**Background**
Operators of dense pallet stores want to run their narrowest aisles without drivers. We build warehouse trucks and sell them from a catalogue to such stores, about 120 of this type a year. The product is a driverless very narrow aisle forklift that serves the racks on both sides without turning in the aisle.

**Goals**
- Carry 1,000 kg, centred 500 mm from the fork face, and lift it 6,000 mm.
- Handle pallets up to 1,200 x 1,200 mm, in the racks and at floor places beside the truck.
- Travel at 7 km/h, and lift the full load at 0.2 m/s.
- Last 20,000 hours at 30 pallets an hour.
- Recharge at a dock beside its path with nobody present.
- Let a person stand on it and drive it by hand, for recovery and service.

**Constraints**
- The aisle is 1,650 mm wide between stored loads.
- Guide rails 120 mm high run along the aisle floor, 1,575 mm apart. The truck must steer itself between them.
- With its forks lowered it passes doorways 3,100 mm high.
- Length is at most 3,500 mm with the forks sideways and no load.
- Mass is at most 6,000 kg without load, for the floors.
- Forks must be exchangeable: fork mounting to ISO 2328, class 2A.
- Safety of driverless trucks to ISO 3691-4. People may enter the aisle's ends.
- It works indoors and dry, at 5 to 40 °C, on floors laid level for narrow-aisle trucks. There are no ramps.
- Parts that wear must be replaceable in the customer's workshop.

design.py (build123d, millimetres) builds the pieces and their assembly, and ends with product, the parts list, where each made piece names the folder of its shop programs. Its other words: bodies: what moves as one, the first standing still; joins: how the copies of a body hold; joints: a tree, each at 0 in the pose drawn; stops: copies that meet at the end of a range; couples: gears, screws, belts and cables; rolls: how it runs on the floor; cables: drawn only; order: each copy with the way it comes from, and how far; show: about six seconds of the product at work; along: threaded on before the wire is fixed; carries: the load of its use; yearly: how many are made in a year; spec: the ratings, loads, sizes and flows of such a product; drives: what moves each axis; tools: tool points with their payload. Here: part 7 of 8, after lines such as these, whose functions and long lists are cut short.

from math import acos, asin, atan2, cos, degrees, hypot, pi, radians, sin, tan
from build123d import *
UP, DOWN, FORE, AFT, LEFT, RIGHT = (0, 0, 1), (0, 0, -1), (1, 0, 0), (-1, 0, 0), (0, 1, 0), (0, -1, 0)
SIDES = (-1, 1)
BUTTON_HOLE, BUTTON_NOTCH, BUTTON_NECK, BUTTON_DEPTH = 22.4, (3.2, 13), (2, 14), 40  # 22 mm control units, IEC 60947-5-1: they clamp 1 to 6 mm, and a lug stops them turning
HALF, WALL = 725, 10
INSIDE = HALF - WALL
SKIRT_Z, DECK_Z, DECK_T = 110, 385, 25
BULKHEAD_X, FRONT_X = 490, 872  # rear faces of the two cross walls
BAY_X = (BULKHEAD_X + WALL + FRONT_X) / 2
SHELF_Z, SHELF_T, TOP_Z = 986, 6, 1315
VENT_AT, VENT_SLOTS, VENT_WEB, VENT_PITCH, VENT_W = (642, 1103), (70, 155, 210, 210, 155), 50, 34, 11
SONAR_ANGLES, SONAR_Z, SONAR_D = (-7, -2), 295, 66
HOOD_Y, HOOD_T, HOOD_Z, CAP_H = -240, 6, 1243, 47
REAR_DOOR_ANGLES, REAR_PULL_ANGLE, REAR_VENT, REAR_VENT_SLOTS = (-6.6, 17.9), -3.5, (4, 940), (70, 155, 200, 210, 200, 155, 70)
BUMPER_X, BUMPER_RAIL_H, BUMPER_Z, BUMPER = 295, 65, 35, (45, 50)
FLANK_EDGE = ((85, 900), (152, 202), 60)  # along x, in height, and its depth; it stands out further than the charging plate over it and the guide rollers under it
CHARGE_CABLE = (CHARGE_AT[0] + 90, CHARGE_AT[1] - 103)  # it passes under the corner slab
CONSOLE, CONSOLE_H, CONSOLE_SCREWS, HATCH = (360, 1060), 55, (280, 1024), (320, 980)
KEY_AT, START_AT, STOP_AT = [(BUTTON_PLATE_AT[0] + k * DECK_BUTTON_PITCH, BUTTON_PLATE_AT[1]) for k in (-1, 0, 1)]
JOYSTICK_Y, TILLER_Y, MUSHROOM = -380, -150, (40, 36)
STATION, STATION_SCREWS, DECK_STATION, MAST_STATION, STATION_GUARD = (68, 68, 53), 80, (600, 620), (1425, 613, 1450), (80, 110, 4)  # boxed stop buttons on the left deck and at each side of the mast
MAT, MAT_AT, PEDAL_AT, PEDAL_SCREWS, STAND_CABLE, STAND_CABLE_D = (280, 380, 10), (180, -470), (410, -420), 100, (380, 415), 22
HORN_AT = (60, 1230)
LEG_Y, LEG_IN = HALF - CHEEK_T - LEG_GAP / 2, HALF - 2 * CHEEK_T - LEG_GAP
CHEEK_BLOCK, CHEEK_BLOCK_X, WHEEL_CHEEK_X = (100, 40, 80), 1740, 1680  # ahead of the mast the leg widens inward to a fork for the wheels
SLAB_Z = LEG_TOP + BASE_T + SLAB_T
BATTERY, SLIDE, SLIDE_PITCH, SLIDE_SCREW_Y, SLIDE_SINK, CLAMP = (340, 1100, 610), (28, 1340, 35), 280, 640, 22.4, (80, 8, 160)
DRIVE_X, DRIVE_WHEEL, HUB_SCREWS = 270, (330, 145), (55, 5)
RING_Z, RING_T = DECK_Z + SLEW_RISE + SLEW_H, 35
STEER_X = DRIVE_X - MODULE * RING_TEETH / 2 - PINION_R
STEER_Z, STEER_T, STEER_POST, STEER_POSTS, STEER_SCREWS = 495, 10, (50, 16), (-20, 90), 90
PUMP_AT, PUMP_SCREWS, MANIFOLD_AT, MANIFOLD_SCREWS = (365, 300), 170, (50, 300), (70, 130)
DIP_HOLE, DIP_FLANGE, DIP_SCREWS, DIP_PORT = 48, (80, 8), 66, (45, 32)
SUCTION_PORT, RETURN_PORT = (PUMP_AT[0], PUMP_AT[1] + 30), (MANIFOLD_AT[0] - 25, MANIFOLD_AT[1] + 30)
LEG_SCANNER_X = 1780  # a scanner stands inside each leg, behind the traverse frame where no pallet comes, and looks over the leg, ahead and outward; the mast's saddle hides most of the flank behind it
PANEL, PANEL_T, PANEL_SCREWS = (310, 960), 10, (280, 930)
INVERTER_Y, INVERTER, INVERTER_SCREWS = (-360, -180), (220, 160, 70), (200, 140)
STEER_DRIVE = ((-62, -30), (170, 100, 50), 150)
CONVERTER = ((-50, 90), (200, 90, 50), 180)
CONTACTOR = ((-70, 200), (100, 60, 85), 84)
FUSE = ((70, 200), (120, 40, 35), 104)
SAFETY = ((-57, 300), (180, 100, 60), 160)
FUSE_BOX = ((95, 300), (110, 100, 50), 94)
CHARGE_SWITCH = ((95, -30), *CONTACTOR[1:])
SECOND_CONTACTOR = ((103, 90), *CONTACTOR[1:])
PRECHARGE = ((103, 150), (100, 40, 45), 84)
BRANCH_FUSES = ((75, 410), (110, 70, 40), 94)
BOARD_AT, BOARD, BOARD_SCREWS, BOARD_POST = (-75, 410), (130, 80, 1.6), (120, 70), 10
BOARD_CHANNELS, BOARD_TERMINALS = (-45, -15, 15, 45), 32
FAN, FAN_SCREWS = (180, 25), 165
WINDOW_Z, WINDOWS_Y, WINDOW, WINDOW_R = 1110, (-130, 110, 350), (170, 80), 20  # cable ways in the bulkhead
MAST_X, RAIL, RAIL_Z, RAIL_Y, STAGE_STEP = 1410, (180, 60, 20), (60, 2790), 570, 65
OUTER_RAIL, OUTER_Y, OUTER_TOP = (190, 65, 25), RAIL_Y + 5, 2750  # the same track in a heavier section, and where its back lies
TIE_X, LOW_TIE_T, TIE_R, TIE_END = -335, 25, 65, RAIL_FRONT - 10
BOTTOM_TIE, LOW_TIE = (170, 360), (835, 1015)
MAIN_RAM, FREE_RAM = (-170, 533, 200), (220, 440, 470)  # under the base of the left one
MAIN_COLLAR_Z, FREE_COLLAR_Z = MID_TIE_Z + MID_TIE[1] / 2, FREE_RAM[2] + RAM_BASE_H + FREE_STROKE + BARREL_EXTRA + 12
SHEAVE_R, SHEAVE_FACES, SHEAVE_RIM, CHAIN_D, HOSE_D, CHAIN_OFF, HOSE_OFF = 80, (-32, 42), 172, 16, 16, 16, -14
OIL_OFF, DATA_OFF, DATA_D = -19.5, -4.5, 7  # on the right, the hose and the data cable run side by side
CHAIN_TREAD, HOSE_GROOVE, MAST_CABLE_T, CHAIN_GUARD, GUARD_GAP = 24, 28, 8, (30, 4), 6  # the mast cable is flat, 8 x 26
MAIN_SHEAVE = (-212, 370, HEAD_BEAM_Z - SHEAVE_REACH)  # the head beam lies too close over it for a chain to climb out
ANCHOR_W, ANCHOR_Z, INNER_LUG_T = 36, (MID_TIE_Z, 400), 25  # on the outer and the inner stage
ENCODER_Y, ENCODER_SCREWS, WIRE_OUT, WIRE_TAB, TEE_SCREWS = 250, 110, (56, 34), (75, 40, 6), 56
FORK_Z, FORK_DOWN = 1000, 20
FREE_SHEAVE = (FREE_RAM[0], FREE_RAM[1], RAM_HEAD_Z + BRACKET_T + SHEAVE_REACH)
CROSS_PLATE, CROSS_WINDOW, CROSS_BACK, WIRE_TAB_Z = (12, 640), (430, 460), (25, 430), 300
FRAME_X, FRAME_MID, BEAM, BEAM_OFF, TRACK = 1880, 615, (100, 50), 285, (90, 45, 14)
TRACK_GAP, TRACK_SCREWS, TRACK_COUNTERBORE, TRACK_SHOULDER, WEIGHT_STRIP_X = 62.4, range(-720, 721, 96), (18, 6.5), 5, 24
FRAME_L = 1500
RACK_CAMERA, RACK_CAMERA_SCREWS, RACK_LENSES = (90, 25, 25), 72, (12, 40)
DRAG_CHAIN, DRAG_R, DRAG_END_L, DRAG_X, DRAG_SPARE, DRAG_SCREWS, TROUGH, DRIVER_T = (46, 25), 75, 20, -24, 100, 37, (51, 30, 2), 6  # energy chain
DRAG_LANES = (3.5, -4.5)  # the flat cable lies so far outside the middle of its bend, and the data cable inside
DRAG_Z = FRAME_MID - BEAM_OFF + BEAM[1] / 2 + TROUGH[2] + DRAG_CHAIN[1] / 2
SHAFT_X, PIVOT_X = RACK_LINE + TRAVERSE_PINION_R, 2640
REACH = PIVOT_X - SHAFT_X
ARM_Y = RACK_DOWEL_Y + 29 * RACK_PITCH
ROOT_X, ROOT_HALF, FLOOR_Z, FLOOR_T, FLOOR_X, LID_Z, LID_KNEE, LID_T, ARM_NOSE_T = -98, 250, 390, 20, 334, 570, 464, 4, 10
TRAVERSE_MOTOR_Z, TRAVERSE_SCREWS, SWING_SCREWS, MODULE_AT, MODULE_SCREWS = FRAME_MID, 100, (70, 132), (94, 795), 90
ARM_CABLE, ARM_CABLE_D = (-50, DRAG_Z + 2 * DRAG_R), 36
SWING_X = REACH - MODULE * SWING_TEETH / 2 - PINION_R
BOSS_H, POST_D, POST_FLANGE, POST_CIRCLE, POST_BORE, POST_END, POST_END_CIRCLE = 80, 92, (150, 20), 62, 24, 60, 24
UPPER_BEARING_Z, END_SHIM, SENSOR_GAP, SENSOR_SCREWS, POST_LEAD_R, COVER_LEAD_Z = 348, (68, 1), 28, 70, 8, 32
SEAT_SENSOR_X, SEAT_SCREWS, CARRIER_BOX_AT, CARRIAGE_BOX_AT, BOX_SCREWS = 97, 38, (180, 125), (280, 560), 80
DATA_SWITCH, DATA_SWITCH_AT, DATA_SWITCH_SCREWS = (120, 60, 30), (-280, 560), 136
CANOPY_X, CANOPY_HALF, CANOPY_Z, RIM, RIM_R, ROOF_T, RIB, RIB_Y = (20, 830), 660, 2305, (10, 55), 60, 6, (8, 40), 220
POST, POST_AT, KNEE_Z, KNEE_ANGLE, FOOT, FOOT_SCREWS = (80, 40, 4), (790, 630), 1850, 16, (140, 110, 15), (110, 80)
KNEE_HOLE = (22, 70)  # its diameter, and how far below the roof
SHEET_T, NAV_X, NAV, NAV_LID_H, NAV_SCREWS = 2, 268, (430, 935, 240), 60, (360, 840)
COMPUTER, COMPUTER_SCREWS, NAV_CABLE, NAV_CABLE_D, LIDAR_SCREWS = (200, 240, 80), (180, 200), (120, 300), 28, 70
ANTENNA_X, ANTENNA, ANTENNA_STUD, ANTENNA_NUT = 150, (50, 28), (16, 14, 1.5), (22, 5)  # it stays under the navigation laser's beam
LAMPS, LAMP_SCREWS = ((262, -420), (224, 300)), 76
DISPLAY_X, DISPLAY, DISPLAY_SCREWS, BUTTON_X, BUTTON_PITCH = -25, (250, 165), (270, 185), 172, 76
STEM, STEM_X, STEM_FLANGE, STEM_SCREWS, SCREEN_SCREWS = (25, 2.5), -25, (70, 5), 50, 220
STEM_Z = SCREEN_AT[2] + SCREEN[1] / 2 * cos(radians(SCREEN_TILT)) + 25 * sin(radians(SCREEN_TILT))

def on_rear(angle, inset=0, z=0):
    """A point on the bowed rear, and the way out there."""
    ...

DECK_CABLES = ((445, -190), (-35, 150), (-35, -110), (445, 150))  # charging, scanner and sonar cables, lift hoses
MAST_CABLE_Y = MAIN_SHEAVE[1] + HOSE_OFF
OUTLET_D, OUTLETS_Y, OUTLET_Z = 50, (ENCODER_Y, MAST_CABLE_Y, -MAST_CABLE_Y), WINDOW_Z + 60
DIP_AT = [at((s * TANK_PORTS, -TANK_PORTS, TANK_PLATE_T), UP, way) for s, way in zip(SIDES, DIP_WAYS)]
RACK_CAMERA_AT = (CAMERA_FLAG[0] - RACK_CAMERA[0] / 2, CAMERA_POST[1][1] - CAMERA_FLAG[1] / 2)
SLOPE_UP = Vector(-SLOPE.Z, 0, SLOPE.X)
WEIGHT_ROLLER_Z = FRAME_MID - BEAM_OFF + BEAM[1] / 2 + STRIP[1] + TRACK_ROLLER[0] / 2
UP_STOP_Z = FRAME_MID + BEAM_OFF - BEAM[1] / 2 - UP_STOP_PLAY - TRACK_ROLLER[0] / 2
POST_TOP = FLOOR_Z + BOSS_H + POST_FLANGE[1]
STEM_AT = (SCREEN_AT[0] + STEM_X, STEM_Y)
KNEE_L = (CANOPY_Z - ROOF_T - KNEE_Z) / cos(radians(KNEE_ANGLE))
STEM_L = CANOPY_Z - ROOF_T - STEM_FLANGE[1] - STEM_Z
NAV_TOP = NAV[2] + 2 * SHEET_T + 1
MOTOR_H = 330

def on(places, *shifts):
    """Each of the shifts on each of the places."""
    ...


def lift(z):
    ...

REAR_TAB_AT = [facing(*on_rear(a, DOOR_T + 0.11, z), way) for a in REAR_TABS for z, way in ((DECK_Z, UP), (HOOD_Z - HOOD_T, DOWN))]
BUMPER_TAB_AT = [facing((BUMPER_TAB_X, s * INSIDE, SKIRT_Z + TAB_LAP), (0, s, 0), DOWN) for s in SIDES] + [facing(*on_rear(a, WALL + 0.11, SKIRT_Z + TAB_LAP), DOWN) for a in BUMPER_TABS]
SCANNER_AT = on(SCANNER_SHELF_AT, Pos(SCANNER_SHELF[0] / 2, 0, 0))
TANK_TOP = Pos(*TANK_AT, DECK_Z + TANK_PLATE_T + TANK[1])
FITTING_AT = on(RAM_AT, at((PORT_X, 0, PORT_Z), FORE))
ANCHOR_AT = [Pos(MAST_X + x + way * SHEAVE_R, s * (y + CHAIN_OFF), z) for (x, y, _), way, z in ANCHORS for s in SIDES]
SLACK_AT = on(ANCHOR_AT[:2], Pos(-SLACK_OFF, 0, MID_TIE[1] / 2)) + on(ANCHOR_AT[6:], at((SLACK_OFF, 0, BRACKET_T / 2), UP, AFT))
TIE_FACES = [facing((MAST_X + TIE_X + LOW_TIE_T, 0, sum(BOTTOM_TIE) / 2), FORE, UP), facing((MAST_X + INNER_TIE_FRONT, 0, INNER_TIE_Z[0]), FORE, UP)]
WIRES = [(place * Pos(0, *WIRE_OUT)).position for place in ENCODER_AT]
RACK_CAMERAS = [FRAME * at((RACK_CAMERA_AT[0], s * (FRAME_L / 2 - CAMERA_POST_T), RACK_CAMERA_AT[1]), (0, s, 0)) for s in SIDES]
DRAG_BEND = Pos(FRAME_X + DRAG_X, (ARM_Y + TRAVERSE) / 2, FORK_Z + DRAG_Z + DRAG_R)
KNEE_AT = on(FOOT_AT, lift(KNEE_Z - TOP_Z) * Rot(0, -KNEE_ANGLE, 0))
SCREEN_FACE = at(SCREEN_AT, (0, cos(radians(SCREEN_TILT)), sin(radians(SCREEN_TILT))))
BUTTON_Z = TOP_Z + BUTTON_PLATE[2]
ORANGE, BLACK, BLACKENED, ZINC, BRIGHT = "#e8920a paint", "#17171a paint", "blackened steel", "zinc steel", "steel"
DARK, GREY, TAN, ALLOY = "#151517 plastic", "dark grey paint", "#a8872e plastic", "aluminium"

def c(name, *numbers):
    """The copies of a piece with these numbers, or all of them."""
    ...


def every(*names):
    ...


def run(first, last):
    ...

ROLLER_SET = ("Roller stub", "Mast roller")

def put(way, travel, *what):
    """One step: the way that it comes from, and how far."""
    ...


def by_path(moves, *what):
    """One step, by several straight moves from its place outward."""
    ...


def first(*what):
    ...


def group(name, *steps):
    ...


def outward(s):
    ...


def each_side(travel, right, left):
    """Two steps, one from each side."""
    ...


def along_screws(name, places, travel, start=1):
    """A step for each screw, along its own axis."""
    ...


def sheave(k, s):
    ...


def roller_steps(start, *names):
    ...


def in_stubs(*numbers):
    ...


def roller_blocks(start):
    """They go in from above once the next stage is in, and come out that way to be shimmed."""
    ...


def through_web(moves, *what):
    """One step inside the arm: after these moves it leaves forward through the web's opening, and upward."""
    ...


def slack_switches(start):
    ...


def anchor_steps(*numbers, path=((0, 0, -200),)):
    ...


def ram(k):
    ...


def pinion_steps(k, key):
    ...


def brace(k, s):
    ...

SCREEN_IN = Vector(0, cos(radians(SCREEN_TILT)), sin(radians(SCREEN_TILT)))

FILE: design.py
head_steps = [
    group("arm", first("Arm side-1"), put(LEFT, 180, "Arm root-1", "Arm floor-1"), put(LEFT, 180, "Arm belly-1", "Arm web-1"), put(LEFT, 50, "Arm side-2"), put(FORE, 200, "Pivot boss-1"), put(FORE, 120, "Arm nose-1"),
          put(DOWN, 50, "Arm plate-1"), put(UP, 50, "Arm plate-2"), put(AFT, 50, "Chain driver-1"), *each_side(30, "Swing buffer-1", "Swing buffer-2"),
          put(UP, 60, c("Track roller", 1, 2)), put(DOWN, 60, c("Track roller", 3, 4)), put(AFT, 60, c("Track roller", 5, 6), c("Mount bush"), "Arm grommet-1"),
          put(DOWN, 40, c("Roller nut", 1, 2)), put(UP, 40, c("Roller nut", 3, 4)), through_web([(190, 0, 0), (0, 0, FRAME_MID - WEIGHT_ROLLER_Z)], c("Roller nut", 5, 6)),
          put(UP, 520, "King post-1"), put(UP, 60, c("Post screw")),
          put(UP, 600, "Swing servo-1", "Swing output-1"), put(UP, 50, c("Swing screw")), put(DOWN, 80, "Pinion spacer-1"), *pinion_steps(2, 2), put(DOWN, 30, "End washer-1"), put(DOWN, 40, "Shaft end screw-1"),
          put(DOWN, 340, "Post ring-1"), put(DOWN, 340, "Upper bearing inner-1"),
          group("carrier", first("Swing sleeve-1"), put(RIGHT, 100, c("Carrier web")), put(RIGHT, 50, "Carrier plate-1"), put(RIGHT, 50, c("Hook bar")),
                put(UP, 60, "Upper bearing outer-1"), put(DOWN, 60, "Lower bearing outer-1")),  # separable bearings, sealed on their cones: the cups are pressed in on the bench
          put(DOWN, 520, "@carrier"), put(DOWN, 60, "Lower bearing inner-1"), put(DOWN, 40, "End shim-1"), put(DOWN, 40, "End cap-1"), put(DOWN, 50, c("End cap screw")),
          put(DOWN, 50, "Sleeve cover-1"), put(DOWN, 60, c("Sleeve screw")), put(UP, 570, "Sensor rod-1"), put(DOWN, 20, "Sensor nut-1"), put(UP, 70, "Sensor magnet-1"), put(UP, 100, "Angle sensor-1"), put(UP, 60, c("Sensor screw")),
          put(DOWN, 130, "Pallet camera-1", "Pallet sensor-1"), put(DOWN, 110, c("Camera screw"), c("Ear screw", 5, 6)), put(LEFT, 50, "Sensor box-2"), put(LEFT, 40, c("Ear screw", 3, 4))),
    put(LEFT, 400, "@arm"), put(AFT, 150, c("Track roller", 7, 8)), through_web([(190, 0, 0), (0, 0, FRAME_MID - UP_STOP_Z)], c("Roller nut", 7, 8)),
    through_web([(20, 0, 0), (0, 0, 280)], "Traverse pinion-1"), through_web([(20, 0, 0), (0, 0, -280)], "Traverse pinion-2"),  # the upper one hangs from the housing's hole until the shaft is in
    through_web([], "Traverse servo-1", "Traverse output-1"), put(AFT, 60, c("Traverse screw")),
    group("shaft", first("Pinion shaft-1"), *each_side(30, "Long key-3", c("Long key", 4, 5))), put(UP, 730, "@shaft"),
    *[{**through_web([(0, s * 48, 0), (0, 0, 30), (120, 0, 0), (0, -s * 16, 0), (0, 0, 250)], c("Long key", k)), "aside": {"Traverse pinion-1": [0, 0, 90]}} for k, s in enumerate(SIDES, 1)],
    put(RIGHT, 80, c("Key set screw")), through_web([(0, 0, -40), (0, -60, 0)], "Head module-1"), put(LEFT, 30, c("Module screw")),
    group("housing", first("Bearing housing-1"), put(UP, 30, "Shaft bearing inner-1", "Shaft bearing outer-1")), put(DOWN, 90, "@housing"), put(DOWN, 40, c("Housing screw", 1, 2, 3, 4)),
    put(UP, 90, "Shaft bearing inner-2", "Shaft bearing outer-2"), put(UP, 40, "Housing shim-1"), put(UP, 90, "Floating housing-1"), put(UP, 40, c("Housing screw", 5, 6, 7, 8)),
    put(SLOPE_UP + Vector(UP), 60, "Arm lid-1"), put(UP, 30, c("Lid screw", 1, 2, 3, 4)), put(SLOPE_UP, 30, c("Lid screw", 5, 6, 7, 8)),
    by_path([(0, 0, 80), (0, -1500, 0)], c("Energy chain end")), put(UP, 50, c("Energy chain screw")), put(LEFT, 200, "Energy chain bend-1"),
    *[group(f"end plate {k}", first(plate), put(outward(-s), 30, c("Buffer", 2 * k - 1, 2 * k), c("Camera post", k)), put(outward(-s), 30, c("Bracket screw", 2 * k - 1, 2 * k), c("Rack camera", k)),
            put(outward(s), 30, c("Flag screw", 2 * k - 1, 2 * k))) for k, (plate, s) in enumerate(zip(every("End plate", "Left end plate"), SIDES), 1)],
    *each_side(60, "@end plate 1", "@end plate 2"), *each_side(60, c("End screw", *run(1, 6)), c("End screw", *run(7, 12))),
]
mast = group(
    "mast", first("Bottom tie-1"), put(FORE, 250, c("Outer rail")), put(AFT, 450, "Low tie-1"), *each_side(60, "Stage strip-2", "Stage strip-1"),
    *each_side(50, ["Mid cheek-1", "Top web-1"], ["Mid cheek-2", "Top web-2"]), put(AFT, 120, "Mid tie-1"), put(LEFT, 1400, "Top tie-1"),
    put(RIGHT, 120, "Trunnion-1", "Upper stub-1", c("Top rib", 1, 2)), put(LEFT, 120, "Trunnion-2", "Upper stub-2", c("Top rib", 3, 4)), *each_side(150, "Top cheek-1", "Top cheek-2"),
    put(UP, 200, every("Main foot", "Outer lug")), *each_side(50, "Station guard-1", "Station guard-2"), *anchor_steps(1, 2), *slack_switches(1),
    *[put(FORE, 100, f"Stop station-{k}", f"Stop station head-{k}") for k in (1, 2)], put(FORE, 100, c("Station screw", 1, 2, 3, 4)),
    put(FORE, 100, "Hose tee-1", "Height encoder-1"), put(FORE, 100, c("Tee screw", 1, 2), c("Encoder screw", 1, 2)),
    put(UP, 40, c("Main collar", 2, 4)), put(UP, 40, c("Collar screw", 3, 4, 7, 8)),
    ram(1), ram(2), by_path([(-10, 0, 0), (0, 0, 2600)], "@ram 1", "@ram 2"), put(DOWN, 50, c("Ram screw", 1, 2)), put(AFT, 30, c("Hose fitting", 1, 2)),
    put(AFT, 60, c("Main collar", 1, 3)), put(UP, 40, c("Collar screw", 1, 2, 5, 6)),
    group("stages",
          first(c("Stage rail", 1, 2)), *each_side(60, c("Stage strip", 4, 5), c("Stage strip", 3, 6)), put(AFT, 50, every("Middle cheek", "Head cheek")), put(AFT, 120, c("Middle tie")), put(AFT, 80, "Wire tab-2"),
          put(UP, 60, "Head beam-1"), put(AFT, 150, c("Sheave cheek", 1, 2, 3, 4)), *roller_steps(1, *ROLLER_SET), *in_stubs(1, 2),
          *sheave(1, -1), *sheave(2, 1),
          group("inner stage",
                first(c("Stage rail", 3, 4)), *each_side(60, ["Stage strip-7", "Carriage strip-2"], ["Stage strip-8", "Carriage strip-1"]),
                put(AFT, 50, every("Inner cheek", "Inner lug")), put(AFT, 60, every("Inner foot tie", "Inner tie")), put(FORE, 50, every("Free foot", "Free collar")), put(FORE, 200, c("Gusset")),
                *roller_steps(5, *ROLLER_SET), *in_stubs(3, 4), *anchor_steps(3, 4, path=((0, 0, -50), (-150, 0, 0))), *anchor_steps(5, 6), put(UP, 80, c("Stop block")), put(FORE, 50, c("Block screw", 9, 10, 11, 12)),
                ram(3), ram(4), put(UP, 1100, "@ram 3", "@ram 4"), put(DOWN, 50, c("Ram screw", 3, 4)), *each_side(30, "Hose fitting-3", "Hose fitting-4"),
                *[group(f"ram head {k}", first(f"Ram head-{k}"), put(UP, 50, c("Sheave cheek", 2 * k + 3, 2 * k + 4)), put(UP, 50, f"Chain guard-{k}")) for k in (1, 2)],
                put(UP, 50, "@ram head 1", "@ram head 2"), by_path([(0, 0, 60), (200, 0, 0)], c("Head screw")),
                *sheave(3, -1), *sheave(4, 1)),
          put(DOWN, 2750, "@inner stage"), *roller_blocks(3)),
    put(UP, 2750, "@stages"), put(UP, 90, c("Beam screw")), *roller_blocks(1),
    group("head", first(c("Traverse beam")), put(UP, 50, "Weight strip-1", "Chain trough-1"), put(DOWN, 50, c("End lug")), put(AFT, 50, c("Carriage plate")), put(AFT, 520, "Carriage front-1"), put(AFT, 120, "Carriage back-1"), put(AFT, 50, "Wire tab-1"),
          *each_side(50, "Carriage lug-1", "Carriage lug-2"), *roller_steps(9, *ROLLER_SET), *in_stubs(5, 6, 7, 8), *anchor_steps(7, 8), *slack_switches(3), put(AFT, 50, "Sensor box-1", "Ethernet switch-1"), put(AFT, 40, c("Ear screw", 1, 2, 7, 8)),
          *[put(way, 60, what) for k, way in ((1, DOWN), (2, UP)) for what in (f"Traverse track-{k}", c("Track screw", *run((k - 1) * len(TRACK_SCREWS) + 1, k * len(TRACK_SCREWS))))],
          put(FORE, 50, c("Rack dowel")), put(FORE, 50, c("Rack")), *[by_path([(-140, 0, 0), (0, 0, s * 400)], c("Rack screw", *run(5 * k - 4, 5 * k))) for k, s in enumerate(SIDES, 1)], *head_steps),
    put(DOWN, 2000, "@head"), put(FORE, 200, "Hose tee-2", "Height encoder-2"), put(FORE, 200, c("Tee screw", 3, 4), c("Encoder screw", 3, 4)))

canopy = group(
    "canopy", first("Roof-1"), put(DOWN, 60, c("Canopy rib")), put(RIGHT, 700, "Canopy rim-1"), put(LEFT, 700, "Canopy rim-2"),
    put(DOWN, 80, c("Canopy knee")), *each_side(30, "Canopy blend-1", "Canopy blend-2"), put(DOWN, 50, c("Canopy post")), put(DOWN, 50, c("Canopy foot")), put((-cos(radians(KNEE_ANGLE)), 0, -sin(radians(KNEE_ANGLE))), 20, c("Knee grommet")),
    group("screen", first("Screen case-1"), put(SCREEN_IN, 80, c("Clinch nut", *run(9, 12))), put(UP, 50, "Screen stem-1"), put(UP, 30, "Stem flange-1"),
          put(-SCREEN_IN, 60, "Touchscreen-1", "Touchscreen glass-1"), put(-SCREEN_IN, 60, c("Display screw"), "Stop button-2", c("Push button", 2, 3)), put(SCREEN_IN, 80, c("Button nut", 2, 4, 5)),
          group("screen back", first("Screen back-1"), put(FORE, 10, c("Clinch nut", 5, 6)), put(AFT, 10, c("Clinch nut", 7, 8))), put(SCREEN_IN, 40, "@screen back"), put(AFT, 20, c("Case screw", 5, 6)), put(FORE, 20, c("Case screw", 7, 8))),
    put(DOWN, 80, "@screen"), by_path([(0, 0, -80), (0, 500, 0)], c("Stem screw", 1, 2)), by_path([(0, 0, -80), (-600, 0, 0)], "Stem screw-3"), put(DOWN, 80, "Green lamp-1", "Red lamp-1"), put(DOWN, 90, c("Lamp screw")),
    group("navigation box", first("Navigation box-1"), put(LEFT, 10, c("Clinch nut", 1, 2)), put(RIGHT, 10, c("Clinch nut", 3, 4))), put(UP, 50, "@navigation box"),
    put(UP, 260, c("Box screw"), "Vehicle computer-1", c("Roof grommet")), put(UP, 260, c("Computer screw")), *each_side(30, c("Box vent", 1, 2), c("Box vent", 3, 4)),
    group("navigation lid", first("Navigation lid-1"), put(UP, 30, "Navigation laser-1", "Antenna-1"), put(DOWN, 80, c("Laser screw"), "Antenna nut-1")), put(UP, 80, "@navigation lid"),
    *each_side(20, c("Case screw", 1, 2), c("Case screw", 3, 4)))
final_steps = [
    mast, put(UP, 1200, "@mast"), put(UP, 80, c("Saddle cap")), put(UP, 90, c("Saddle screw")), *[by_path([(-50, 0, 0), (0, -s * 150, 0), (0, 0, 600)], c("Ear bolt", 2 * k - 1, 2 * k)) for k, s in enumerate(SIDES, 1)],
    brace(1, -1), brace(2, 1), *each_side(50, "@brace 1", "@brace 2"), *[step for name in ("Brace washer", "Brace bolt") for step in each_side(30, c(name, 1, 2), c(name, 3, 4))],
    *[put((s, 0, 0), 140, f"Fork-{k}", f"Tip sensor-{k}") for k, s in enumerate(SIDES, 1)], put(UP, 50, c("Fork latch"), c("Fork stop screw", 3, 4)), put(DOWN, 30, c("Fork stop screw", 1, 2)),
    put(UP, 100, "Battery clamp-2"), put(UP, 40, c("Clamp screw", 4, 5)), put(RIGHT, 1400, "Battery-1"), put(UP, 100, "Battery clamp-1"), put(UP, 40, c("Clamp screw", 1, 2)), *each_side(40, "Clamp screw-3", "Clamp screw-6"),
    *each_side(50, "Battery door-1", "Battery door-2"), *each_side(40, ["Door pull-1", *c("Door screw", 1, 2, 3, 4)], ["Door pull-2", *c("Door screw", 5, 6, 7, 8)]),
    put(AFT, 420, "Bumper rail-1"), *along_screws("Bumper screw", BUMPER_TAB_AT, 30), put(AFT, 450, "Safety edge-1"), *each_side(100, "Flank edge-1", "Flank edge-2"),
    put(AFT, 100, "Rear door-1"), *along_screws("Door screw", REAR_TAB_AT, 30, 9), put(on_rear(REAR_PULL_ANGLE)[1], 30, "Door pull-3"),
    put(UP, 30, c("Cap post")), put(UP, 100, "Hood cap-1"), put(UP, 30, c("Cover washer", 1, 2, 3, 4)), put(UP, 30, c("Cover screw", 1, 2, 3, 4)),
    group("console", first("Console-1"), put(UP, 30, "Joystick-1", "Steering knob-1"), put(DOWN, 70, c("Control screw"))), put(UP, 80, "@console"), put(UP, 30, c("Cover washer", 5, 6, 7, 8)), put(UP, 30, c("Cover screw", 5, 6, 7, 8)),
    canopy, put(UP, 100, "@canopy"), by_path([(0, 0, 100), (-1100, 0, 0)], c("Foot screw")),
]

# Chains, hoses and cables
# Each is one round run: chain links, hose ends, lugs, plugs, cable ties and the clamps in the anchor lugs' eyes are left out


def cable(d, finish, *way):
    """A run through corners that are rounded to 3.5 d; a name says which body carries the corners after it."""
    corners, body = [], "chassis"
    for item in way:
        if isinstance(item, str):
            body = item
        else:
            corners.append((body, Vector(item)))
    through = []
    for k, (body, p) in enumerate(corners):
        ways = [(b - a).normalized() for (_, a), (_, b) in zip(corners[max(k - 1, 0):], corners[max(k, 1):k + 2])]
        cut = 3.5 * d * tan(radians(ways[0].get_angle(ways[-1])) / 2)
        for q, heading in ((p - ways[0] * cut, ways[0]), (p + ways[-1] * cut, ways[-1])):
            if not through or (q - Vector(through[-1][1])).length > 1:
                through.append([body, [round(v, 1) for v in q], [round(v, 3) for v in heading]])
    return {"d": d, "finish": finish, "through": through}


def reeved(*runs):
    """Runs joined end to end."""
    return {**runs[0], "through": [point for part in runs for point in part["through"]]}


def over(sheave_at, y, body):
    """Half a turn over a sheave, from back to front."""
    x, z = MAST_X + sheave_at[0], sheave_at[2]
    return {"through": [[body, [x - SHEAVE_R * cos(a), y, z + SHEAVE_R * sin(a)], [sin(a), 0, cos(a)]] for a in (k * pi / 4 for k in range(5))]}


def chain(k, sheave_at, carrier, start, end):
    """A leaf chain of 15.875 pitch from anchor k over its sheave to the anchor two further on."""
    a, b = ((ANCHOR_AT[j] * lift(75)).position for j in (k - 1, k + 1))
    return reeved({"d": CHAIN_D, "finish": BLACKENED, "through": [[start, list(a), list(UP)]]}, over(sheave_at, a.Y, carrier), {"through": [[end, list(b), list(DOWN)]]})


def terminal(unit, x, y=0):
    (ux, uy), size, _ = unit
    return Vector(BAY_X + ux + x, uy + y, SHELF_Z + PANEL_T + size[2] + 10)


def stud(inverter, k):
    return Vector(BAY_X + 32 * k, INVERTER_Y[inverter] + 40, SHELF_Z + PANEL_T + INVERTER[2] + 12)


def signal_plug(inverter, x):
    return Vector(BAY_X + x, INVERTER_Y[inverter] - 42, SHELF_Z + PANEL_T + INVERTER[2] + 15)


def board_plug(x, y):
    return Vector(BAY_X + BOARD_AT[0] + x, BOARD_AT[1] + y, SHELF_Z + PANEL_T + BOARD_POST + 12)


def rise(point, z):
    """From a terminal straight up or down to the height z."""
    return point, (point[0], point[1], z) if isinstance(point, tuple) else (point.X, point.Y, z)


def drop(point, z):
    return rise(point, z)[::-1]


def link(d, finish, a, b, z):
    """A lead from one terminal to another, arched to the height z."""
    return cable(d, finish, *rise(a, z), *drop(b, z))


def window(k, y, z=0):
    """Through a window of the bulkhead into the motor room."""
    return (BULKHEAD_X + 50, WINDOWS_Y[k] + y, WINDOW_Z + z), (BULKHEAD_X - 30, WINDOWS_Y[k] + y, WINDOW_Z + z)


def in_arm(*points):
    return [(SHAFT_X + x, ARM_Y + y, FORK_Z + z) for x, y, z in points]


def on_carriage(*points):
    return [(FRAME_X + x, y, FORK_Z + z) for x, y, z in points]


def on_carrier(*points):
    return [(PIVOT_X + x, ARM_Y + y, FORK_Z + z) for x, y, z in points]


def drag_run(lane=0):
    """Along the energy chain, from its fixed end round its bend to its moving end."""
    (x, y, z), r = DRAG_BEND.position, DRAG_R + lane
    bend = [["energy chain", [x, y + r * sin(a), z - r * cos(a)], [0, cos(a), sin(a)]] for a in (k * pi / 4 for k in range(5))]
    return {"through": [["carriage", [x, -DRAG_SPARE - DRAG_END_L / 2, z - r], list(LEFT)], *bend, ["arm", [x, ARM_Y - DRAG_END_L / 2, z + r], list(RIGHT)]]}


def into_arm(lane):
    """From the energy chain's moving end through the arm's root."""
    x, y, z = FRAME_X + DRAG_X - SHAFT_X, ARM_CABLE[0], ARM_CABLE[1] + lane
    return (x, -DRAG_END_L, z), (x, y, z), (60, y, z)


def down_the_king_post(s):
    """Beside the sensor rod and out of the sleeve's cover. It winds a quarter turn round the rod, which the swing unwinds and winds the other way."""
    r, top = POST_LEAD_R, POST_TOP + 21
    turns = [(REACH + s * r * sin(a), s * r * cos(a), z) for a, z in ((k * pi / 8, POST_TOP - 90 * k - 30) for k in range(4))]
    return *in_arm((REACH - 75, s * r, 542), (REACH - 50, s * r, top), (REACH, s * r, top), *turns), "fork carrier", *on_carrier((s * r, 0, POST_END + 30), (s * r, 0, COVER_LEAD_Z))


def in_the_post(s, z, a=0, b=0):
    """From the height z through a canopy post and out of its knee; (a, b) is the lead's place in the bundle."""
    x, y = POST_AT[0] + a, s * POST_AT[1] + b
    return (x, y, z), (x, y, KNEE_Z), *[(KNEE_AT[s > 0] * Pos(u, b, KNEE_L - KNEE_HOLE[1] + a)).position for u in (a, -90)]


def up_the_post(start, z, a, b):
    """From a terminal through the left canopy post."""
    return *rise(start, z), *in_the_post(1, z, a, b)


def to_roof(d, start, z, a, b, top, *end):
    """On through the roof, to the height top in the navigation box."""
    way, x, y = up_the_post(start, z, a, b), ROOF_WAY[0] - 2 - a, ROOF_WAY[1] + b
    return cable(d, SIGNAL, *way, (x, y, way[-1].Z), (x, y, top), *end)


def in_screen(*points):
    return [(SCREEN_FACE * Pos(*p)).position for p in points]


RED, LEAD, HOSE, SIGNAL = "#b0201a rubber", "black rubber", "#202022 rubber", "#3a3a3e rubber"
PLUG_Z, PORTS_Z, PUMP_Z = SLAB_Z + SLIDE[2] + BATTERY[2] - 60, DECK_Z + 130, DECK_Z + 530
MAIN_UP, MAIN_DOWN = MAST_X + MAIN_SHEAVE[0] - SHEAVE_R, MAST_X + MAIN_SHEAVE[0] + SHEAVE_R
FREE_UP, FREE_DOWN, FREE_CABLE_Y = MAST_X + FREE_RAM[0] - SHEAVE_R, MAST_X + FREE_RAM[0] + SHEAVE_R, FREE_RAM[1] + HOSE_OFF
MAST_HOSE_Y, MAIN_DATA_Y, FREE_DATA_Y = -MAIN_SHEAVE[1] - OIL_OFF, -MAIN_SHEAVE[1] - DATA_OFF, -FREE_RAM[1] - DATA_OFF
SWITCH_Y, SWITCH_FOOT, SWITCH_TOP = DATA_SWITCH_AT[0], DATA_SWITCH_AT[1] - DATA_SWITCH[0] / 2, DATA_SWITCH_AT[1] + DATA_SWITCH[0] / 2
UNDER_Z, ROOF_WAY = 58, (NAV_X + NAV_CABLE[0], NAV_CABLE[1])
TEES = [(face * lift(26)).position for face in TIE_FACES]
SCANNERS = [place.position for place in SCANNER_AT]
HOSE_WAY, RAM_PORTS = DECK_CABLES[3], [place.position for place in on(FITTING_AT, lift(30))]
DIP_PORTS = [(TANK_TOP * place * Pos(DIP_PORT[0], 0, DIP_PORT[1])).position for place in DIP_AT]
STEM_WAY, LAMP_WAY_Z, BOX_X = STEM_Z + STEM_L - 40, CANOPY_Z + 110, -BEAM[0] / 2 - CROSS_PLATE[0] - 13
PILOT_WAY, STATION_WAY = (DECK_CABLES[0][0] + 6, DECK_CABLES[0][1] + 15), (MAST_STATION[0] + STATION[2] / 2, OUTER_Y + 13)
COMPUTER_Z, MODULE_PLUG = CANOPY_Z + 35, MODULE_AT[1] - 67

chains = [*[chain(k, MAIN_SHEAVE, "middle stage", "chassis", "inner stage") for k in (1, 2)], *[chain(k + 4, FREE_SHEAVE, f"free ram {k}", "inner stage", "carriage") for k in (1, 2)]]

# Oil, 42 l/min: tank, suction pipe, pump, manifold; from there to the free-lift rams, or once they are out to the main rams, and back through the filter.
# Hoses: suction DN 25, return DN 16, pressure DN 12, to each ram DN 8. Over the mast runs a thermoplastic mast hose DN 10, SAE 100R18, 210 bar, whose least bend radius is 50.
hoses = [
    cable(34, HOSE, DIP_PORTS[1], *drop((*SUCTION_PORT, PUMP_Z), DIP_PORTS[1].Z)),
    link(20, HOSE, (PUMP_AT[0], PUMP_AT[1] - 30, PUMP_Z), (MANIFOLD_AT[0] - 25, MANIFOLD_AT[1] - 30, PORTS_Z), 1000),
    cable(24, HOSE, *rise((*RETURN_PORT, PORTS_Z), DIP_PORTS[0].Z), DIP_PORTS[0]),
    cable(20, HOSE, *rise((MANIFOLD_AT[0] + 25, MANIFOLD_AT[1] + 30, PORTS_Z), 630), (240, HOSE_WAY[1] + 10, 630), (HOSE_WAY[0], HOSE_WAY[1] + 10, 630), (HOSE_WAY[0], HOSE_WAY[1] + 10, 125),
          (1010, HOSE_WAY[1] + 10, 125), (1010, 100, 450), *drop(TEES[0] + (0, 0, 42), 450)),  # to the main rams
    *[cable(14, HOSE, TEES[0] + (0, s * 58, 0), TEES[0] + (0, s * 90, 0), (TEES[0].X, s * 150, 195), (TEES[0].X, s * 400, 195), (TEES[0].X, s * MAIN_RAM[1], RAM_PORTS[k].Z), RAM_PORTS[k]) for k, s in enumerate(SIDES)],
    reeved(cable(HOSE_D, HOSE, *rise((MANIFOLD_AT[0] + 25, MANIFOLD_AT[1] - 30, PORTS_Z), 590), (230, HOSE_WAY[1] - 11, 590), (HOSE_WAY[0], HOSE_WAY[1] - 11, 590), (HOSE_WAY[0], HOSE_WAY[1] - 11, 125), (600, HOSE_WAY[1] - 11, 125),
                 (860, MAST_HOSE_Y, 125), (1030, MAST_HOSE_Y, 125), (1030, MAST_HOSE_Y, 420), (MAIN_UP, MAST_HOSE_Y, 620), (MAIN_UP, MAST_HOSE_Y, ANCHOR_Z[0] + 20)),
           over(MAIN_SHEAVE, MAST_HOSE_Y, "middle stage"),
           cable(HOSE_D, HOSE, "inner stage", (MAIN_DOWN, MAST_HOSE_Y, 520), (MAIN_DOWN, MAST_HOSE_Y, UNDER_Z), (TEES[1].X + 50, MAST_HOSE_Y + 60, UNDER_Z), (TEES[1].X + 50, -200, 330), *drop(TEES[1] + (0, 0, 42), 330))),  # to the free-lift rams
    *[cable(14, HOSE, "inner stage", TEES[1] + (0, s * 58, 0), (TEES[1].X, s * 110, TEES[1].Z), (TEES[1].X, s * 110, UNDER_Z), (FREE_UP + 10, s * 330, UNDER_Z), (MAST_X + FREE_RAM[0], s * 555, UNDER_Z),
            (MAST_X + FREE_RAM[0], s * 555, RAM_PORTS[k].Z), RAM_PORTS[k]) for k, s in enumerate(SIDES, 2)],
]

# Supply rails
#   48 V, 400 A: battery plug, main fuse, two contactors in series. Traction inverter 350 A peak and pump inverter 450 A peak, which never run hard together, on 50 mm2 (d 14).
#     Precharge: from a 10 A way ahead of the contactors, by 1.5 mm2 (d 5) through the precharge unit to their load side. The safety controller closes its relay, the four drives' 30 mF
#     charge through 4.7 ohm in 0.7 s, and the contactors close once the inverters report 46 V by CAN. The relay then opens, and is read back like a contactor.
#   48 V from the fuse box, each by two cores. Behind the contactors: steering drive, 50 A, 6 mm2 (d 12); head module, 63 A, 10 mm2 in the flat mast cable (8 x 26).
#     Ahead of them: converter, 20 A, 2.5 mm2 (d 9), which the key switch turns on; charging plate, 125 A, 25 mm2 (d 18), dead until the dock bridges its two pilot poles (d 6)
#     and the safety controller closes the charging contactor. The battery's management system sends state of charge and current limits by CAN (d 6): the inverters
#     hold their braking current to them, and the vehicle computer passes them on to the charger.
#   24 V, 25 A: converter, by 4 mm2 (d 9) to the branch fuse box. Its ways, each on 1 mm2 or more: valve coils, brakes and contactor coils, through the safety controller's relays, 7.5 A;
#     canopy (computer, laser, screen), 5 A; mast cable, 5 A; output board, 5 A; safety controller and its sensors, 3 A. CAN runs in the grey cables.
#   Both rails float against the chassis.
# Motors, brakes and encoders
#   the three phases of a motor are drawn as one cable
#   traction motor: traction inverter, 3 x 35 mm2 (d 22); its speed and heat sensors: the inverter's signal plug (d 8); its brake: safety controller's relays (d 6)
#   pump motor: pump inverter, 3 x 50 mm2 (d 24); the manifold's coils: safety controller's relays (d 6), commands and pressure by CAN (d 6)
#   steering servo and its encoder: steering drive, hybrid cable (d 10); the safety controller reads the angle by CAN
#   traverse and swing servos with brakes and encoders: head module, hybrid cables (d 10); angle sensor: head module (d 5)
#   pallet sensor and tip sensors: the carrier's sensor box (d 4), and on through the king post to the head module (d 5)
#   the free-lift chains' slack switches and the Ethernet switch's 24 V: the carriage's sensor box (d 5), and on by the mast cable
#   rack cameras, and the pallet camera through king post and energy chain: the Ethernet switch, data and supply in one lead each (d 6)
#   Ethernet switch: vehicle computer, by a screened Cat 5e reeling cable (d 7) over the right sheaves and through the right canopy post; 1 Gbit/s for 40 Mbit/s of depth data
#   height encoders and the main chains' slack switches: safety controller by cables of their own (d 6, d 5), the upper encoder by the mast cable
# Stop circuit: five stop buttons (stand, screen, left deck, and one toward the forks on each side of the mast), each by its own two-channel lead,
#   the three scanners, sonars and the safety edges, which form one loop, feed the safety controller. Each of its channels opens
#   one contactor, whose mirror contact it reads, and one of two relays in series that feed the valve coils and the traction brake; the head's brakes lose their supply with the head module.
#   A slack chain stops lowering. In automatic, a foot on the mat stops the truck; in manual it moves only while the foot switch is down. The scanners miss a wedge beside
#   each side wall, so a safety edge runs along each flank, and the truck turns at 0.15 m/s at most. The legs still lack their low edges.
#   The legs' tips reach under a drawn-in pallet that is wider than 800. While the pallet sensor sees one and the forks point sideways, the safety controller, by the height and
#   traverse encoders, lets the arm draw in only above 250 of lift, and lets the forks sink below that only when reached out.
# Horn, fans and lamps: output board, 1.9 A in all. Navigation laser and screen: vehicle computer, which has its supply (d 7) and CAN (d 5) through the left canopy post.
# Wi-Fi: the vehicle computer's antenna socket, by a 50 ohm coaxial lead (d 5) to the antenna outside the steel box.
power = [
    cable(14, RED, (BAY_X + 20, 590, PLUG_Z), (BAY_X + 20, 590, 1130), *drop(terminal(FUSE, 28), 1130)),
    cable(14, LEAD, (BAY_X - 20, 590, PLUG_Z), (BAY_X - 20, 590, 1260), *drop(stud(1, 2), 1260)), link(14, LEAD, stud(1, 2), stud(0, 2), 1140),
    link(14, RED, terminal(FUSE, -28), terminal(CONTACTOR, -18), 1150),
    link(14, RED, terminal(CONTACTOR, 18), terminal(SECOND_CONTACTOR, 18), 1200), link(14, RED, terminal(SECOND_CONTACTOR, -18), stud(1, 1), 1230), link(14, RED, stud(1, 1), stud(0, 1), 1170),
    link(11, RED, terminal(FUSE, -8), terminal(FUSE_BOX, 0, -28), 1110), link(11, RED, terminal(SECOND_CONTACTOR, -18, 12), terminal(FUSE_BOX, -22, -28), 1135), link(11, LEAD, stud(1, 2), terminal(FUSE_BOX, 22, -28), 1190),
    link(12, LEAD, terminal(FUSE_BOX, -22), terminal(STEER_DRIVE, 50), 1165), link(9, LEAD, terminal(FUSE_BOX, -4), terminal(CONVERTER, 65), 1130),
    link(18, LEAD, terminal(CHARGE_SWITCH, 15, 5), terminal(FUSE_BOX, 20), 1215),
    link(5, RED, terminal(FUSE_BOX, 11, -36), terminal(PRECHARGE, 18), 1085), link(5, RED, terminal(PRECHARGE, -24), terminal(SECOND_CONTACTOR, -24, 17), 1112),
    cable(22, LEAD, *rise(stud(0, -1), 1200), (560, -180, 1200), (520, -165, WINDOW_Z + 10), (380, -120, WINDOW_Z - 20), "drive unit", (DRIVE_X + 108, 0, 930), (DRIVE_X + 108, 0, RING_Z + RING_T + 310)),
    cable(24, LEAD, *rise(stud(1, -1), 1190), (600, 110, 1190), (520, 130, WINDOW_Z + 5), (PUMP_AT[0], PUMP_AT[1] - 115, WINDOW_Z - 20), (PUMP_AT[0], PUMP_AT[1] - 115, DECK_Z + 350)),
    cable(10, LEAD, *rise(terminal(STEER_DRIVE, -20, -25), WINDOW_Z), *window(0, 65), *drop((STEER_X, -52, STEER_Z + STEER_T + 280), WINDOW_Z)),
    cable(18, LEAD, (CHARGE_CABLE[0], -HALF, CHARGE_CABLE[1]), (CHARGE_CABLE[0], -500, CHARGE_CABLE[1]), (*DECK_CABLES[0], CHARGE_CABLE[1]), (DECK_CABLES[0][0] - 20, DECK_CABLES[0][1], WINDOW_Z - 25),
          (570, -195, WINDOW_Z - 25), (570, -195, 1280), *drop(terminal(CHARGE_SWITCH, -15, -5), 1280)),
    reeved(cable(MAST_CABLE_T, LEAD, *rise(terminal(FUSE_BOX, -15, 28), OUTLET_Z), (850, MAST_CABLE_Y, OUTLET_Z), (MAIN_UP, MAST_CABLE_Y, OUTLET_Z), (MAIN_UP, MAST_CABLE_Y, ANCHOR_Z[0] + 20)),
           over(MAIN_SHEAVE, MAST_CABLE_Y, "middle stage"),
           cable(MAST_CABLE_T, LEAD, "inner stage", (MAIN_DOWN, MAST_CABLE_Y, 520), (MAIN_DOWN, MAST_CABLE_Y, UNDER_Z), (FREE_UP - 20, MAST_CABLE_Y, UNDER_Z), (FREE_UP, FREE_CABLE_Y, UNDER_Z), (FREE_UP, FREE_CABLE_Y, FREE_COLLAR_Z + 20)),
           over(FREE_SHEAVE, FREE_CABLE_Y, "free ram 2"),
           cable(MAST_CABLE_T, LEAD, "carriage", (FREE_DOWN, FREE_CABLE_Y, FORK_Z + 320), (FREE_DOWN, FREE_CABLE_Y, FORK_Z + 190),
                 *on_carriage((-90, 300, 190), (-90, 100, 420), (-90, -150, 430), (DRAG_X, -150, 430), (DRAG_X, -220, 430), *[(DRAG_X, y, DRAG_Z - DRAG_LANES[0]) for y in (-220, -DRAG_SPARE - 40)])),
           drag_run(DRAG_LANES[0]),
           cable(MAST_CABLE_T, LEAD, "arm", *in_arm(*into_arm(DRAG_LANES[0]), (MODULE_AT[0], 68, ARM_CABLE[1]), (MODULE_AT[0], 68, MODULE_PLUG)))),
    {"d": DRAG_CHAIN[1] - 9, "finish": DARK, **drag_run()},  # the straight runs of the energy chain
    cable(10, LEAD, "arm", *in_arm((MODULE_AT[0] + 15, 60, MODULE_PLUG), (MODULE_AT[0] + 15, 60, TRAVERSE_MOTOR_Z + 25), (MODULE_AT[0] + 85, 45, TRAVERSE_MOTOR_Z + 25))),
    cable(10, LEAD, "arm", *in_arm((MODULE_AT[0] + 30, 60, MODULE_PLUG), (MODULE_AT[0] + 30, 60, 600), (SWING_X - 150, 60, 560), (SWING_X - 150, 35, FLOOR_Z + FLOOR_T + 108))),
]
signals = [
    link(9, LEAD, terminal(CONVERTER, 30), terminal(BRANCH_FUSES, 0, -18), 1150), *[link(6, SIGNAL, terminal(BRANCH_FUSES, x, -18), terminal(SAFETY, x + 70, 30), 1110) for x in (-26, -14)],
    link(6, SIGNAL, terminal(BRANCH_FUSES, -26), board_plug(BOARD_CHANNELS[3], -BOARD_TERMINALS), 1085),
    link(6, SIGNAL, terminal(SAFETY, -60), terminal(CONTACTOR, -4), 1125), link(6, SIGNAL, terminal(SAFETY, 45, -25), terminal(SECOND_CONTACTOR, 0, 12), 1120),
    link(6, SIGNAL, terminal(SAFETY, -25), board_plug(BOARD_CHANNELS[1], -BOARD_TERMINALS), 1095), link(6, SIGNAL, terminal(SAFETY, 60, -25), terminal(CHARGE_SWITCH, -15, 14), 1125),
    link(6, SIGNAL, terminal(BRANCH_FUSES, 20, -18), terminal(FUSE_BOX, -7, 34), 1095), link(6, SIGNAL, terminal(SAFETY, 60, 18), terminal(FUSE_BOX, -23, 28), 1095),  # 24 V, CAN and the slack switches' cores join the mast cable
    link(5, SIGNAL, terminal(CONVERTER, -60), (KEY_AT[0] - 5, KEY_AT[1], BUTTON_Z - BUTTON_DEPTH), 1235),
    link(6, SIGNAL, terminal(SAFETY, 53, -35), terminal(PRECHARGE, 0), 1090), link(6, SIGNAL, (BAY_X - 38, 580, PLUG_Z), terminal(SAFETY, -8, 32), 1140),  # precharge relay; the battery's CAN
    cable(6, SIGNAL, *[(x, y, CHARGE_CABLE[1] - 14) for x, y in ((CHARGE_CABLE[0], -HALF), (CHARGE_CABLE[0], -500), PILOT_WAY)], (*PILOT_WAY, WINDOW_Z - 30), *window(0, 0, -30)[::-1],
          (BULKHEAD_X + 50, WINDOWS_Y[0] + 130, 1160), *drop(terminal(SAFETY, 2, -25), 1160)),  # the charging plate's pilot poles
    *[cable(4, SIGNAL, *[(250, s * (HALF + 3), z) for z in (FLANK_EDGE[1][0], BUMPER_Z + BUMPER[1])]) for s in SIDES],  # from the flanks' safety edges to the rear one
    link(6, SIGNAL, terminal(SAFETY, -38, 32), (*DECK_STATION, TOP_Z), 1270),
    *[cable(6, SIGNAL, *rise(terminal(SAFETY, 24, 32 * s), z), (830, s * (MAST_CABLE_Y - 12), z), *[(x, s * (MAST_CABLE_Y - 12), OUTLET_Z - 12) for x in (830, 960)],
            *[(x, s * y, LOW_TIE[1] + 4) for x, y in ((MAST_X + TIE_X + 5, 420), (MAST_X + TIE_X + 12, 530), (MAST_X + TIE_X + 70, STATION_WAY[1]), STATION_WAY)],
            (STATION_WAY[0], s * STATION_WAY[1], MAST_STATION[2] - STATION[0] / 2)) for s, z in ((-1, 1295), (1, 1240))],  # the stop buttons on the mast
    link(6, SIGNAL, terminal(SAFETY, 20), terminal(STEER_DRIVE, 20), 1100), link(6, SIGNAL, terminal(STEER_DRIVE, 0), signal_plug(1, 15), 1105), link(6, SIGNAL, signal_plug(1, -15), signal_plug(0, 15), 1120),
    cable(8, SIGNAL, *rise(signal_plug(0, -15), WINDOW_Z + 25), (580, -330, WINDOW_Z + 25), *window(0, 20, 25), (DRIVE_X, -20, WINDOW_Z + 25), "drive unit", (DRIVE_X, 0, 950), (DRIVE_X, 0, RING_Z + RING_T + MOTOR_H + 48)),
    cable(6, SIGNAL, *rise(terminal(SAFETY, -35, -25), WINDOW_Z + 25), *window(1, -25, 25), (DRIVE_X, 25, WINDOW_Z + 25), "drive unit", (DRIVE_X, 20, 950), (DRIVE_X, 20, RING_Z + RING_T + MOTOR_H + 48)),
    *[cable(5, SIGNAL, *rise(terminal(SAFETY, x, -25), WINDOW_Z + 28), *window(0, y, 28), *drop((STAND_CABLE[0] + s * 4, HOOD_Y + 30, STAND_CABLE[1]), WINDOW_Z + 28), (STAND_CABLE[0] + s * 4, HOOD_Y - 40, STAND_CABLE[1]), end)
      for x, y, s, end in ((-20, 35, -1, (MAT_AT[0] + MAT[0] / 2, HOOD_Y - 70, DECK_Z + 6)), (-10, 45, 1, (PEDAL_AT[0] - 20, PEDAL_AT[1] + 38, DECK_Z + 14)))],
    cable(5, SIGNAL, *rise(board_plug(BOARD_CHANNELS[0], BOARD_TERMINALS), OUTLET_Z + 14), (820, ENCODER_Y - 6, OUTLET_Z + 14), (910, ENCODER_Y - 6, OUTLET_Z + 14), (910, HORN_AT[0] + 45, HORN_AT[1])),

    *[cable(6, SIGNAL, *rise(start, WINDOW_Z), *window(2, y), *drop((MANIFOLD_AT[0] - 80, MANIFOLD_AT[1] + s * 24, DECK_Z + 94), WINDOW_Z))
      for start, y, s in ((terminal(SAFETY, -50, -25), -65, -1), (terminal(SAFETY, -50, 25), 20, 1))],
    *[cable(5, SIGNAL, *rise(board_plug(BOARD_CHANNELS[1] + 3 * s, BOARD_TERMINALS), z), (VENT_AT[0] + 60, s * 620, z), (VENT_AT[0] + 60, s * 620, WINDOW_Z + 82), (VENT_AT[0] + 60, s * (INSIDE - FAN[1]), WINDOW_Z + 82)) for s, z in ((-1, 1245), (1, 1080))],
    cable(6, SIGNAL, *rise(terminal(SAFETY, -50), WINDOW_Z - 20), *window(2, -50, -20), (*DECK_CABLES[1], WINDOW_Z - 20), (*DECK_CABLES[1], 330), *drop(SCANNERS[0], 280)),
    *[cable(6, SIGNAL, *rise(terminal(SAFETY, x), WINDOW_Z + z), (560, 280, WINDOW_Z + z), (560, WINDOWS_Y[1] - 50, WINDOW_Z + z), window(1, -50, z)[1], (DECK_CABLES[2][0] + z / 3, DECK_CABLES[2][1], WINDOW_Z + z), (DECK_CABLES[2][0] + z / 3, DECK_CABLES[2][1], DECK_Z - 40), *end)
      for x, z, end in ((-40, 0, [on_rear(SONAR_ANGLES[0], 70, SONAR_Z)[0], on_rear(SONAR_ANGLES[0], 40, SONAR_Z)[0]]), (-30, 24, [on_rear(SONAR_ANGLES[1], 70, SONAR_Z)[0], on_rear(SONAR_ANGLES[1], 40, SONAR_Z)[0]]),
                        (-20, -24, [on_rear(-3, 40, 200)[0], on_rear(-3, 40, 120)[0], on_rear(-3, -20, 120)[0], on_rear(-3, -20, BUMPER_Z + BUMPER[1])[0]]))],
    *[cable(6, SIGNAL, *rise(terminal(SAFETY, 40, 8 * s), OUTLET_Z - 12), (820, ENCODER_Y + 5 * s, OUTLET_Z - 12), (930, ENCODER_Y + 5 * s, OUTLET_Z - 12), (930, ENCODER_Y + 5 * s, 600), (930, s * (LEG_IN - 5), 110),
            (WHEEL_CHEEK_X - 20, s * (LEG_IN - 5), 110), (WHEEL_CHEEK_X - 20, scanner.Y, 110), (LEG_SCANNER_X - 48, scanner.Y, 110)) for scanner, s in zip(SCANNERS[1:], SIDES)],
    *[cable(5, SIGNAL, *rise(terminal(SAFETY, 30, 10 * s), OUTLET_Z), (820, ENCODER_Y + 5 * s, OUTLET_Z), (980, ENCODER_Y + 5 * s, OUTLET_Z), (980, ENCODER_Y + 5 * s, switch.Z + 40), (980, switch.Y, switch.Z + 40), switch + (-15, 0, 40))
      for switch, s in zip((place.position for place in SLACK_AT), SIDES)],
    cable(6, SIGNAL, *rise(terminal(SAFETY, 50), OUTLET_Z + 10), (820, ENCODER_Y + 10, OUTLET_Z + 10), (1040, ENCODER_Y + 10, OUTLET_Z + 10), (1040, ENCODER_Y + 10, 420), *drop(WIRES[0] + (-18, 20, -12), 390)),
    cable(6, SIGNAL, "inner stage", (MAIN_DOWN + 40, MAST_CABLE_Y - 5, UNDER_Z), *drop(WIRES[1] + (-10, 0, -100), UNDER_Z)),
    cable(6, SIGNAL, "carriage", *on_carriage((-90, 200, 305), (-80, CARRIAGE_BOX_AT[0], 420), (-80, CARRIAGE_BOX_AT[0], CARRIAGE_BOX_AT[1] - 32))),
    *[cable(5, SIGNAL, "carriage", *on_carriage(*rise((BOX_X, CARRIAGE_BOX_AT[0] + 12 * s, CARRIAGE_BOX_AT[1] - 32), 245), (BOX_X, s * 480, 245), (BOX_X, s * 480, 340)), (place * Pos(-15, 0, 40)).position) for place, s in zip(SLACK_AT[2:], SIDES)],
    cable(5, SIGNAL, "carriage", *on_carriage(*rise((BOX_X, CARRIAGE_BOX_AT[0], CARRIAGE_BOX_AT[1] + 32), 865), *drop((BOX_X, SWITCH_Y + 20, SWITCH_TOP), 865))),
    *[cable(6, SIGNAL, "carriage", *on_carriage(*rise((BOX_X, SWITCH_Y - 10 + 10 * s, SWITCH_TOP), 966), *rise((BOX_X, s * (FRAME_L / 2 - 22), 966), FRAME_MID + RACK_CAMERA_AT[1])), (place * Pos(-RACK_CAMERA[0] / 2, 0, -17)).position)
      for place, s in zip(RACK_CAMERAS, SIDES)],
    *[cable(6, SIGNAL, *rise(terminal(SAFETY, x), z), *drop(end, z)) for x, z, end in (
        (0, 1215, (*STOP_AT, BUTTON_Z - BUTTON_DEPTH)), (-15, 1205, (*START_AT, BUTTON_Z - BUTTON_DEPTH)), (-8, 1225, (KEY_AT[0] + 4, KEY_AT[1], BUTTON_Z - BUTTON_DEPTH)), (10, 1295, (BAY_X, JOYSTICK_Y, TOP_Z + CONSOLE_H)), (30, 1305, (BAY_X, TILLER_Y, TOP_Z + CONSOLE_H)))],
    *[to_roof(d, start, z, a, b, COMPUTER_Z + 15, (NAV_X + x, 200, COMPUTER_Z + 15), (NAV_X + x, COMPUTER[1] / 2, COMPUTER_Z + 15))
      for d, start, z, a, b, x in ((7, terminal(BRANCH_FUSES, 20, 15), 1195, -4.5, 0, 50), (5, terminal(SAFETY, 15, 30), 1205, 0.8, -5.3, 30))],
    *[to_roof(4, board_plug(x, BOARD_TERMINALS), 1225, 5.5, 2.3 * s, LAMP_WAY_Z, *drop((*lamp, CANOPY_Z - ROOF_T), LAMP_WAY_Z)) for x, lamp, s in zip(BOARD_CHANNELS[2:], LAMPS, SIDES)],
    cable(5, SIGNAL, *up_the_post(terminal(SAFETY, 0, 30), 1215, 0.8, 5.3), (STEM_AT[0] + 60, STEM_AT[1] - 60, STEM_WAY), (STEM_AT[0] + 3.2, STEM_AT[1] - 60, STEM_WAY),
          *rise((STEM_AT[0] + 3.2, STEM_AT[1], STEM_WAY), STEM_Z - 30), *in_screen((BUTTON_X - 50, -120, 58), (BUTTON_X - 50, 0, 58), (BUTTON_X, 0, 58), (BUTTON_X, 0, 40))),  # the screen's stop button
    cable(6, SIGNAL, (NAV_X + 70, COMPUTER[1] / 2, COMPUTER_Z), (NAV_X + 70, 200, COMPUTER_Z), *rise((ROOF_WAY[0] + 4, ROOF_WAY[1] - 7, COMPUTER_Z), STEM_WAY), (STEM_AT[0] - 3, ROOF_WAY[1], STEM_WAY),
          *rise((STEM_AT[0] - 3, STEM_AT[1], STEM_WAY), STEM_Z), *in_screen((STEM_X, -DISPLAY[1] / 2, 20))),
    *[cable(4, SIGNAL, *in_screen((DISPLAY_X + DISPLAY[0] / 2, k * 60, 20), (BUTTON_X - 40, k * 60, 20), (BUTTON_X - 40, k * 60, 58), (BUTTON_X, k * BUTTON_PITCH, 58), (BUTTON_X, k * BUTTON_PITCH, 40))) for k in SIDES],
    cable(6, SIGNAL, (NAV_X, 0, CANOPY_Z + NAV_TOP), (NAV_X, 0, CANOPY_Z + 150), (NAV_X + 40, -170, CANOPY_Z + 150), (NAV_X + 40, -170, COMPUTER_Z), (NAV_X + 40, -COMPUTER[1] / 2, COMPUTER_Z)),
    cable(5, LEAD, *rise((NAV_X + ANTENNA_X, 0, CANOPY_Z + NAV_TOP - ANTENNA_STUD[1]), COMPUTER_Z), (NAV_X + COMPUTER[0] / 2 - 20, 0, COMPUTER_Z)),  # the antenna
